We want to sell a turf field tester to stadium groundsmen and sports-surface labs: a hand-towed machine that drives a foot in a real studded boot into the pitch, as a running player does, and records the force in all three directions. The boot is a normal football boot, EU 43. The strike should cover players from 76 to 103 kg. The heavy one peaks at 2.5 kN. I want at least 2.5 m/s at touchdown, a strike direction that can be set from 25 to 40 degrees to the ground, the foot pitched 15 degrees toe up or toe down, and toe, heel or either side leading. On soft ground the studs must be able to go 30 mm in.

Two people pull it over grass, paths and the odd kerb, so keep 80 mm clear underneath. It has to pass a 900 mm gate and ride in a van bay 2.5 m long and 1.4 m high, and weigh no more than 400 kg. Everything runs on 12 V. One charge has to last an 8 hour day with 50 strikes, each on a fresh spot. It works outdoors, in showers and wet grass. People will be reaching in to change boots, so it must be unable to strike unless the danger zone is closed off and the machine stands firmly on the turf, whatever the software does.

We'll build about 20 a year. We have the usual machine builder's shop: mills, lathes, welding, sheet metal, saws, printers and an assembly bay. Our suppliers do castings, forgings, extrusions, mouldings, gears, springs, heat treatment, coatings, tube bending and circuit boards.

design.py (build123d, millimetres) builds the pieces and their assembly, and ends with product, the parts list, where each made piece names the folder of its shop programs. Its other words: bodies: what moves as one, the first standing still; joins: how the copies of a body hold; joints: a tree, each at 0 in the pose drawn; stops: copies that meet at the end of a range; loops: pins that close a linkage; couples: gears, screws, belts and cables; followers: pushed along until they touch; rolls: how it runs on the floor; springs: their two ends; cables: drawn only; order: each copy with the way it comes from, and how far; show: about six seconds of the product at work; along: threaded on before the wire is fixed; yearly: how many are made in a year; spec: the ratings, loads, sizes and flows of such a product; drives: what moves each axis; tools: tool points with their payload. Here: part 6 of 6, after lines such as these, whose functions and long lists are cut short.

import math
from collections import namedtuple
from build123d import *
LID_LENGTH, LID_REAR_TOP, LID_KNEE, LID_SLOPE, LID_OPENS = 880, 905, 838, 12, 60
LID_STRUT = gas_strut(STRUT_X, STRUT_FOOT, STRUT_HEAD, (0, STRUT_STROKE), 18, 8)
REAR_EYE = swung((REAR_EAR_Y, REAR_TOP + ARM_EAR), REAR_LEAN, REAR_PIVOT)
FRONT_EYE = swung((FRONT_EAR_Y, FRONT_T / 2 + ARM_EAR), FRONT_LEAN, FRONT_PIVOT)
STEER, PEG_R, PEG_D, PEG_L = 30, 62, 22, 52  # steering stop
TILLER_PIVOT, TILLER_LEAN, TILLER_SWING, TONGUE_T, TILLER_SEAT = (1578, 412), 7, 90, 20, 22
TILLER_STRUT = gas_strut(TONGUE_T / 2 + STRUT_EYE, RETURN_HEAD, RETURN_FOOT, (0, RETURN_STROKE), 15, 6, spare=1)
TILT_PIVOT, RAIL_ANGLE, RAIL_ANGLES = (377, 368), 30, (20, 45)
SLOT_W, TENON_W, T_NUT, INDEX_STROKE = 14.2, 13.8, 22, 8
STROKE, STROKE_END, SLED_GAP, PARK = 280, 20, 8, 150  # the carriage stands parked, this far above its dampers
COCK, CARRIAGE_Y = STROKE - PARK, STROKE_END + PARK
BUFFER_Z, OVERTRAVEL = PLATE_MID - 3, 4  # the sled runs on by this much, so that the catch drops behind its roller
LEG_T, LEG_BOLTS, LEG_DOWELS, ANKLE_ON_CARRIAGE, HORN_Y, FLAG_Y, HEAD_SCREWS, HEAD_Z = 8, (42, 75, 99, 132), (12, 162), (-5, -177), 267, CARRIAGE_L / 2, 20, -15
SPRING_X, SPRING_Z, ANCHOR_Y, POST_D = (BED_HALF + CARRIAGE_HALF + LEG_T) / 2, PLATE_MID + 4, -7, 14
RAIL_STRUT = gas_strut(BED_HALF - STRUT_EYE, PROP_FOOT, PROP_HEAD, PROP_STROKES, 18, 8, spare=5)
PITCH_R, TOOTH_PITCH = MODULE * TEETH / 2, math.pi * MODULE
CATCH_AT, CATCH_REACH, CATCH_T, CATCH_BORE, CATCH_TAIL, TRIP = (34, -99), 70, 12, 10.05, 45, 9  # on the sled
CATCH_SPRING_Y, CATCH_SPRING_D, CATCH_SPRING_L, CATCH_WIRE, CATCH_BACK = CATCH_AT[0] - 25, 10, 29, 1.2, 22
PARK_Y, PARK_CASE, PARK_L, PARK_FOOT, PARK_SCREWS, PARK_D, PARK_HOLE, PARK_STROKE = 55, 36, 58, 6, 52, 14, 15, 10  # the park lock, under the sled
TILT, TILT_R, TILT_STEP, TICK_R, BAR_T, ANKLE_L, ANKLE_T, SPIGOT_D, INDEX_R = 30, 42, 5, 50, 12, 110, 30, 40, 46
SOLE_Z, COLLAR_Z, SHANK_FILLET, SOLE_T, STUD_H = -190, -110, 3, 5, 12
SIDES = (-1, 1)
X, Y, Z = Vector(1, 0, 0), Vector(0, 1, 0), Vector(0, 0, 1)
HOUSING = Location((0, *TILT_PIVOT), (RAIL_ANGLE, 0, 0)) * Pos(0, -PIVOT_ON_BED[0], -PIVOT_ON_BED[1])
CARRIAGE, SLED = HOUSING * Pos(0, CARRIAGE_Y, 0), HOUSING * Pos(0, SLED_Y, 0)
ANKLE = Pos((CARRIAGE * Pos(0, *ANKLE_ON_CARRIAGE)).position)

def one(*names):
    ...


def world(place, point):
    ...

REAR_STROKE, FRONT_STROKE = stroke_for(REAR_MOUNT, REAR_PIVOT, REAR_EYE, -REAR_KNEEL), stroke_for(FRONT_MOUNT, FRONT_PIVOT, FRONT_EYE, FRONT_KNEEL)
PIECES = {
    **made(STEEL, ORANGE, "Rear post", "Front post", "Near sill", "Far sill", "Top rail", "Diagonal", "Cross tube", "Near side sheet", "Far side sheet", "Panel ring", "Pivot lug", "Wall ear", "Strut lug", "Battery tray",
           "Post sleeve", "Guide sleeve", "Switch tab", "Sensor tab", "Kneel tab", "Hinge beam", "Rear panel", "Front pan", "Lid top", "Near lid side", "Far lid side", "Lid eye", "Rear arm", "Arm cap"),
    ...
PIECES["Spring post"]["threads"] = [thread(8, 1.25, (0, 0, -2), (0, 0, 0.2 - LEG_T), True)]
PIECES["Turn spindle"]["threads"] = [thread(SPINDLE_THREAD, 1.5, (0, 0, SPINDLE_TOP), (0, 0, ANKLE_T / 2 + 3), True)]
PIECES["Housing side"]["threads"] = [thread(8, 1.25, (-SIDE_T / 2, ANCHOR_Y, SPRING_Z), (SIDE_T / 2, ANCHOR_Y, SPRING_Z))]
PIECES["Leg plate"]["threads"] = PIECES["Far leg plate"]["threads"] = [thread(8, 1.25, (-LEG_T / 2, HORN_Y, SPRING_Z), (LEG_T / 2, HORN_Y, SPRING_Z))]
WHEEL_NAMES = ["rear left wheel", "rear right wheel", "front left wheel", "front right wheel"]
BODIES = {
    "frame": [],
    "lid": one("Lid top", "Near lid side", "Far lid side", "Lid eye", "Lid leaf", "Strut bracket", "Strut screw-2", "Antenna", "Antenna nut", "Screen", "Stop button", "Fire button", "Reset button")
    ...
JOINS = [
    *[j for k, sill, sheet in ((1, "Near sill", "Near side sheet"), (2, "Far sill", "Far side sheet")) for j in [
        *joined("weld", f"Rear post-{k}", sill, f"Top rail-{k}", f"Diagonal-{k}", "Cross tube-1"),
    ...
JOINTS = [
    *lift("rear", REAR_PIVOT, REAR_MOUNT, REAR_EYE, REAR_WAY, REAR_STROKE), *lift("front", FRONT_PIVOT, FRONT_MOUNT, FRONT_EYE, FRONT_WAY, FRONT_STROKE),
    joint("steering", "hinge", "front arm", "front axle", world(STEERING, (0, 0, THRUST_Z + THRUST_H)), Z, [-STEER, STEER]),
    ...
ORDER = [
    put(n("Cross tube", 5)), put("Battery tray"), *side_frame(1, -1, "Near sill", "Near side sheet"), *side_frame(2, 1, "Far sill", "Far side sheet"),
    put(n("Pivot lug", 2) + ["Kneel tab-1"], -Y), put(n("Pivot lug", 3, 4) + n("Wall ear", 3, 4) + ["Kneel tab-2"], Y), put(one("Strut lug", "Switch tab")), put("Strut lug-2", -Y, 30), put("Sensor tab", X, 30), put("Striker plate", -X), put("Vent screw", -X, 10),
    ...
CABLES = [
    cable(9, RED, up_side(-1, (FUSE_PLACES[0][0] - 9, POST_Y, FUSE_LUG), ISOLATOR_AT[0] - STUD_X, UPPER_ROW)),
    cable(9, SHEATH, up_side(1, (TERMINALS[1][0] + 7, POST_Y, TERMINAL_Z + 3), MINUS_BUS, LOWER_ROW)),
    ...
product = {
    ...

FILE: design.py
    "pieces": PIECES,
    "bodies": BODIES,
    "joins": JOINS,
    "joints": JOINTS,
    "stops": [
        *[{"joint": "steering", "at": s * STEER, "between": one("Steering box", "Stop peg")} for s in SIDES],
        {"joint": "tiller", "at": 0, "between": one("Tiller socket", "Tongue")}, {"joint": "tiller", "at": TILLER_SWING, "between": one("Stem", "Tongue")},
        *[{"joint": "rail tilt", "at": a - RAIL_ANGLE, "between": one("Clamp nut", "Angle guide")} for a in RAIL_ANGLES],
        *[{"joint": "foot tilt", "at": s * TILT, "between": one("Ankle clamp", "Leg plate")} for s in SIDES],
        {"joint": "strike", "at": PARK, "between": one("Bump plate", "Damper")}, {"joint": "strike", "at": -COCK - SLED_GAP, "between": one("Carriage", "Sled")},
        {"joint": "lid", "at": 0, "between": one("Near lid side", "Lid bumper")}, {"joint": "lid", "at": LID_OPENS, "between": one("Strut rod", "Strut tube")},
    ],
    "loops": [{"between": ["rear rod", "rear arm"], "at": (0, *REAR_EYE), "axis": tuple(X)}, {"between": ["front rod", "front arm"], "at": (0, *FRONT_EYE), "axis": tuple(X)},
              *[{"between": [f"{name} rod", body], "at": (strut.x, *strut.tip), "axis": tuple(X)}
                for name, body, strut in (("tiller strut", "front axle", TILLER_STRUT), ("rail strut", "housing", RAIL_STRUT), ("strut", "lid", LID_STRUT))]],
    "couples": [{"follows": "pinion", "drive": "cock", "ratio": math.degrees(1 / PITCH_R), "between": one("Pinion", "Rack")}],
    "followers": [{"joint": "catch", "between": one("Catch", "Plunger"), "toward": -1}],
    "springs": [*[{"copy": f"Strike spring-{k}", "from": ["housing", world(HOUSING, (s * SPRING_X, ANCHOR_Y + POST_D / 2, SPRING_Z))], "to": ["carriage", world(CARRIAGE, (s * SPRING_X, HORN_Y - POST_D / 2, SPRING_Z))]} for k, s in zip((1, 2), SIDES)],
                {"copy": "Catch spring-1", "from": ["sled", world(SLED, (0, CATCH_SPRING_Y, CATCH_AT[1] + CATCH_BACK + CATCH_SPRING_L))], "to": ["catch", world(SLED, (0, CATCH_SPRING_Y, CATCH_AT[1] + CATCH_BACK))]}],
    "drives": [*[{"joint": f"{end} lift", "by": [f"Actuator case-{k}", f"Actuator rod-{k}"], "rated": 6000, "peak": 7000, "speed": 10, "brake": True} for k, end in ((1, "rear"), (2, "front"))],
               {"joint": "cock", "by": one("Gearmotor", "Output shaft"), "rated": 1000, "peak": 1800, "speed": 150, "brake": True},
               {"joint": "trip", "by": one("Solenoid", "Plunger"), "rated": 130, "peak": 130, "speed": 300},
               {"joint": "park pin", "by": one("Park lock", "Park pin"), "rated": 12, "peak": 12, "speed": 200}],
    "tools": [{"on": "Boot-1", "at": world(ANKLE, (0, -30, SOLE_Z - SOLE_T - STUD_H)), "payload_kg": 0.3}],
    "rolls": {"along": tuple(Y), "wheels": [[name, f"Tyre-{k + 1}"] for k, name in enumerate(WHEEL_NAMES)]},
    "cables": CABLES,
    "order": ORDER,
    "show": [
        {"move": {"rear lift": 0, "front lift": 0, "tiller": 50, "steering": 25}, "seconds": 0.4},
        {"move": {"roll": 500, "steering": 0}, "seconds": 0.7},
        {"move": {"rear lift": 0, "front lift": 0, "tiller": 0, "latch": 12}, "seconds": 0.3},
        {"move": {"door": 100, "lid": LID_OPENS, "tilt pin": INDEX_STROKE, "turn pin": INDEX_STROKE}, "seconds": 0.5},
        {"move": {"rail tilt": 5, "foot tilt": -5, "foot turn": 180}, "seconds": 0.7},
        {"move": {"tilt pin": 0, "turn pin": 0}, "seconds": 0.1},
        {"move": {"door": 0, "lid": 0}, "seconds": 0.4},
        {"move": {"latch": 0, "rear lift": REAR_STROKE, "front lift": FRONT_STROKE}, "seconds": 0.7},
        {"move": {"cock": -COCK, "strike": -COCK}, "seconds": 0.5},
        {"move": {"park pin": PARK_STROKE}, "seconds": 0.1},
        {"move": {"trip": TRIP}, "seconds": 0.1},
        {"move": {"strike": PARK}, "seconds": 0.2},
        {"move": {"cock": PARK + OVERTRAVEL}, "seconds": 0.5},
        {"move": {"trip": 0}, "seconds": 0.1},
        {"move": {"cock": PARK}, "seconds": 0.1},
        {"move": {"park pin": 0}, "seconds": 0.1},
        {"move": {"cock": 0, "strike": 0}, "seconds": 0.4},
        {"move": {"rear lift": 0, "front lift": 0}, "seconds": 0.6},
    ],
    "spec": {"size": [890, 2240, None], "grams": 350000, "volts": 12,
             "loads": [{"on": "Foot core-1", "newtons": 2500, "way": tuple(Z)}]},  # the peak of a 103 kg player
}
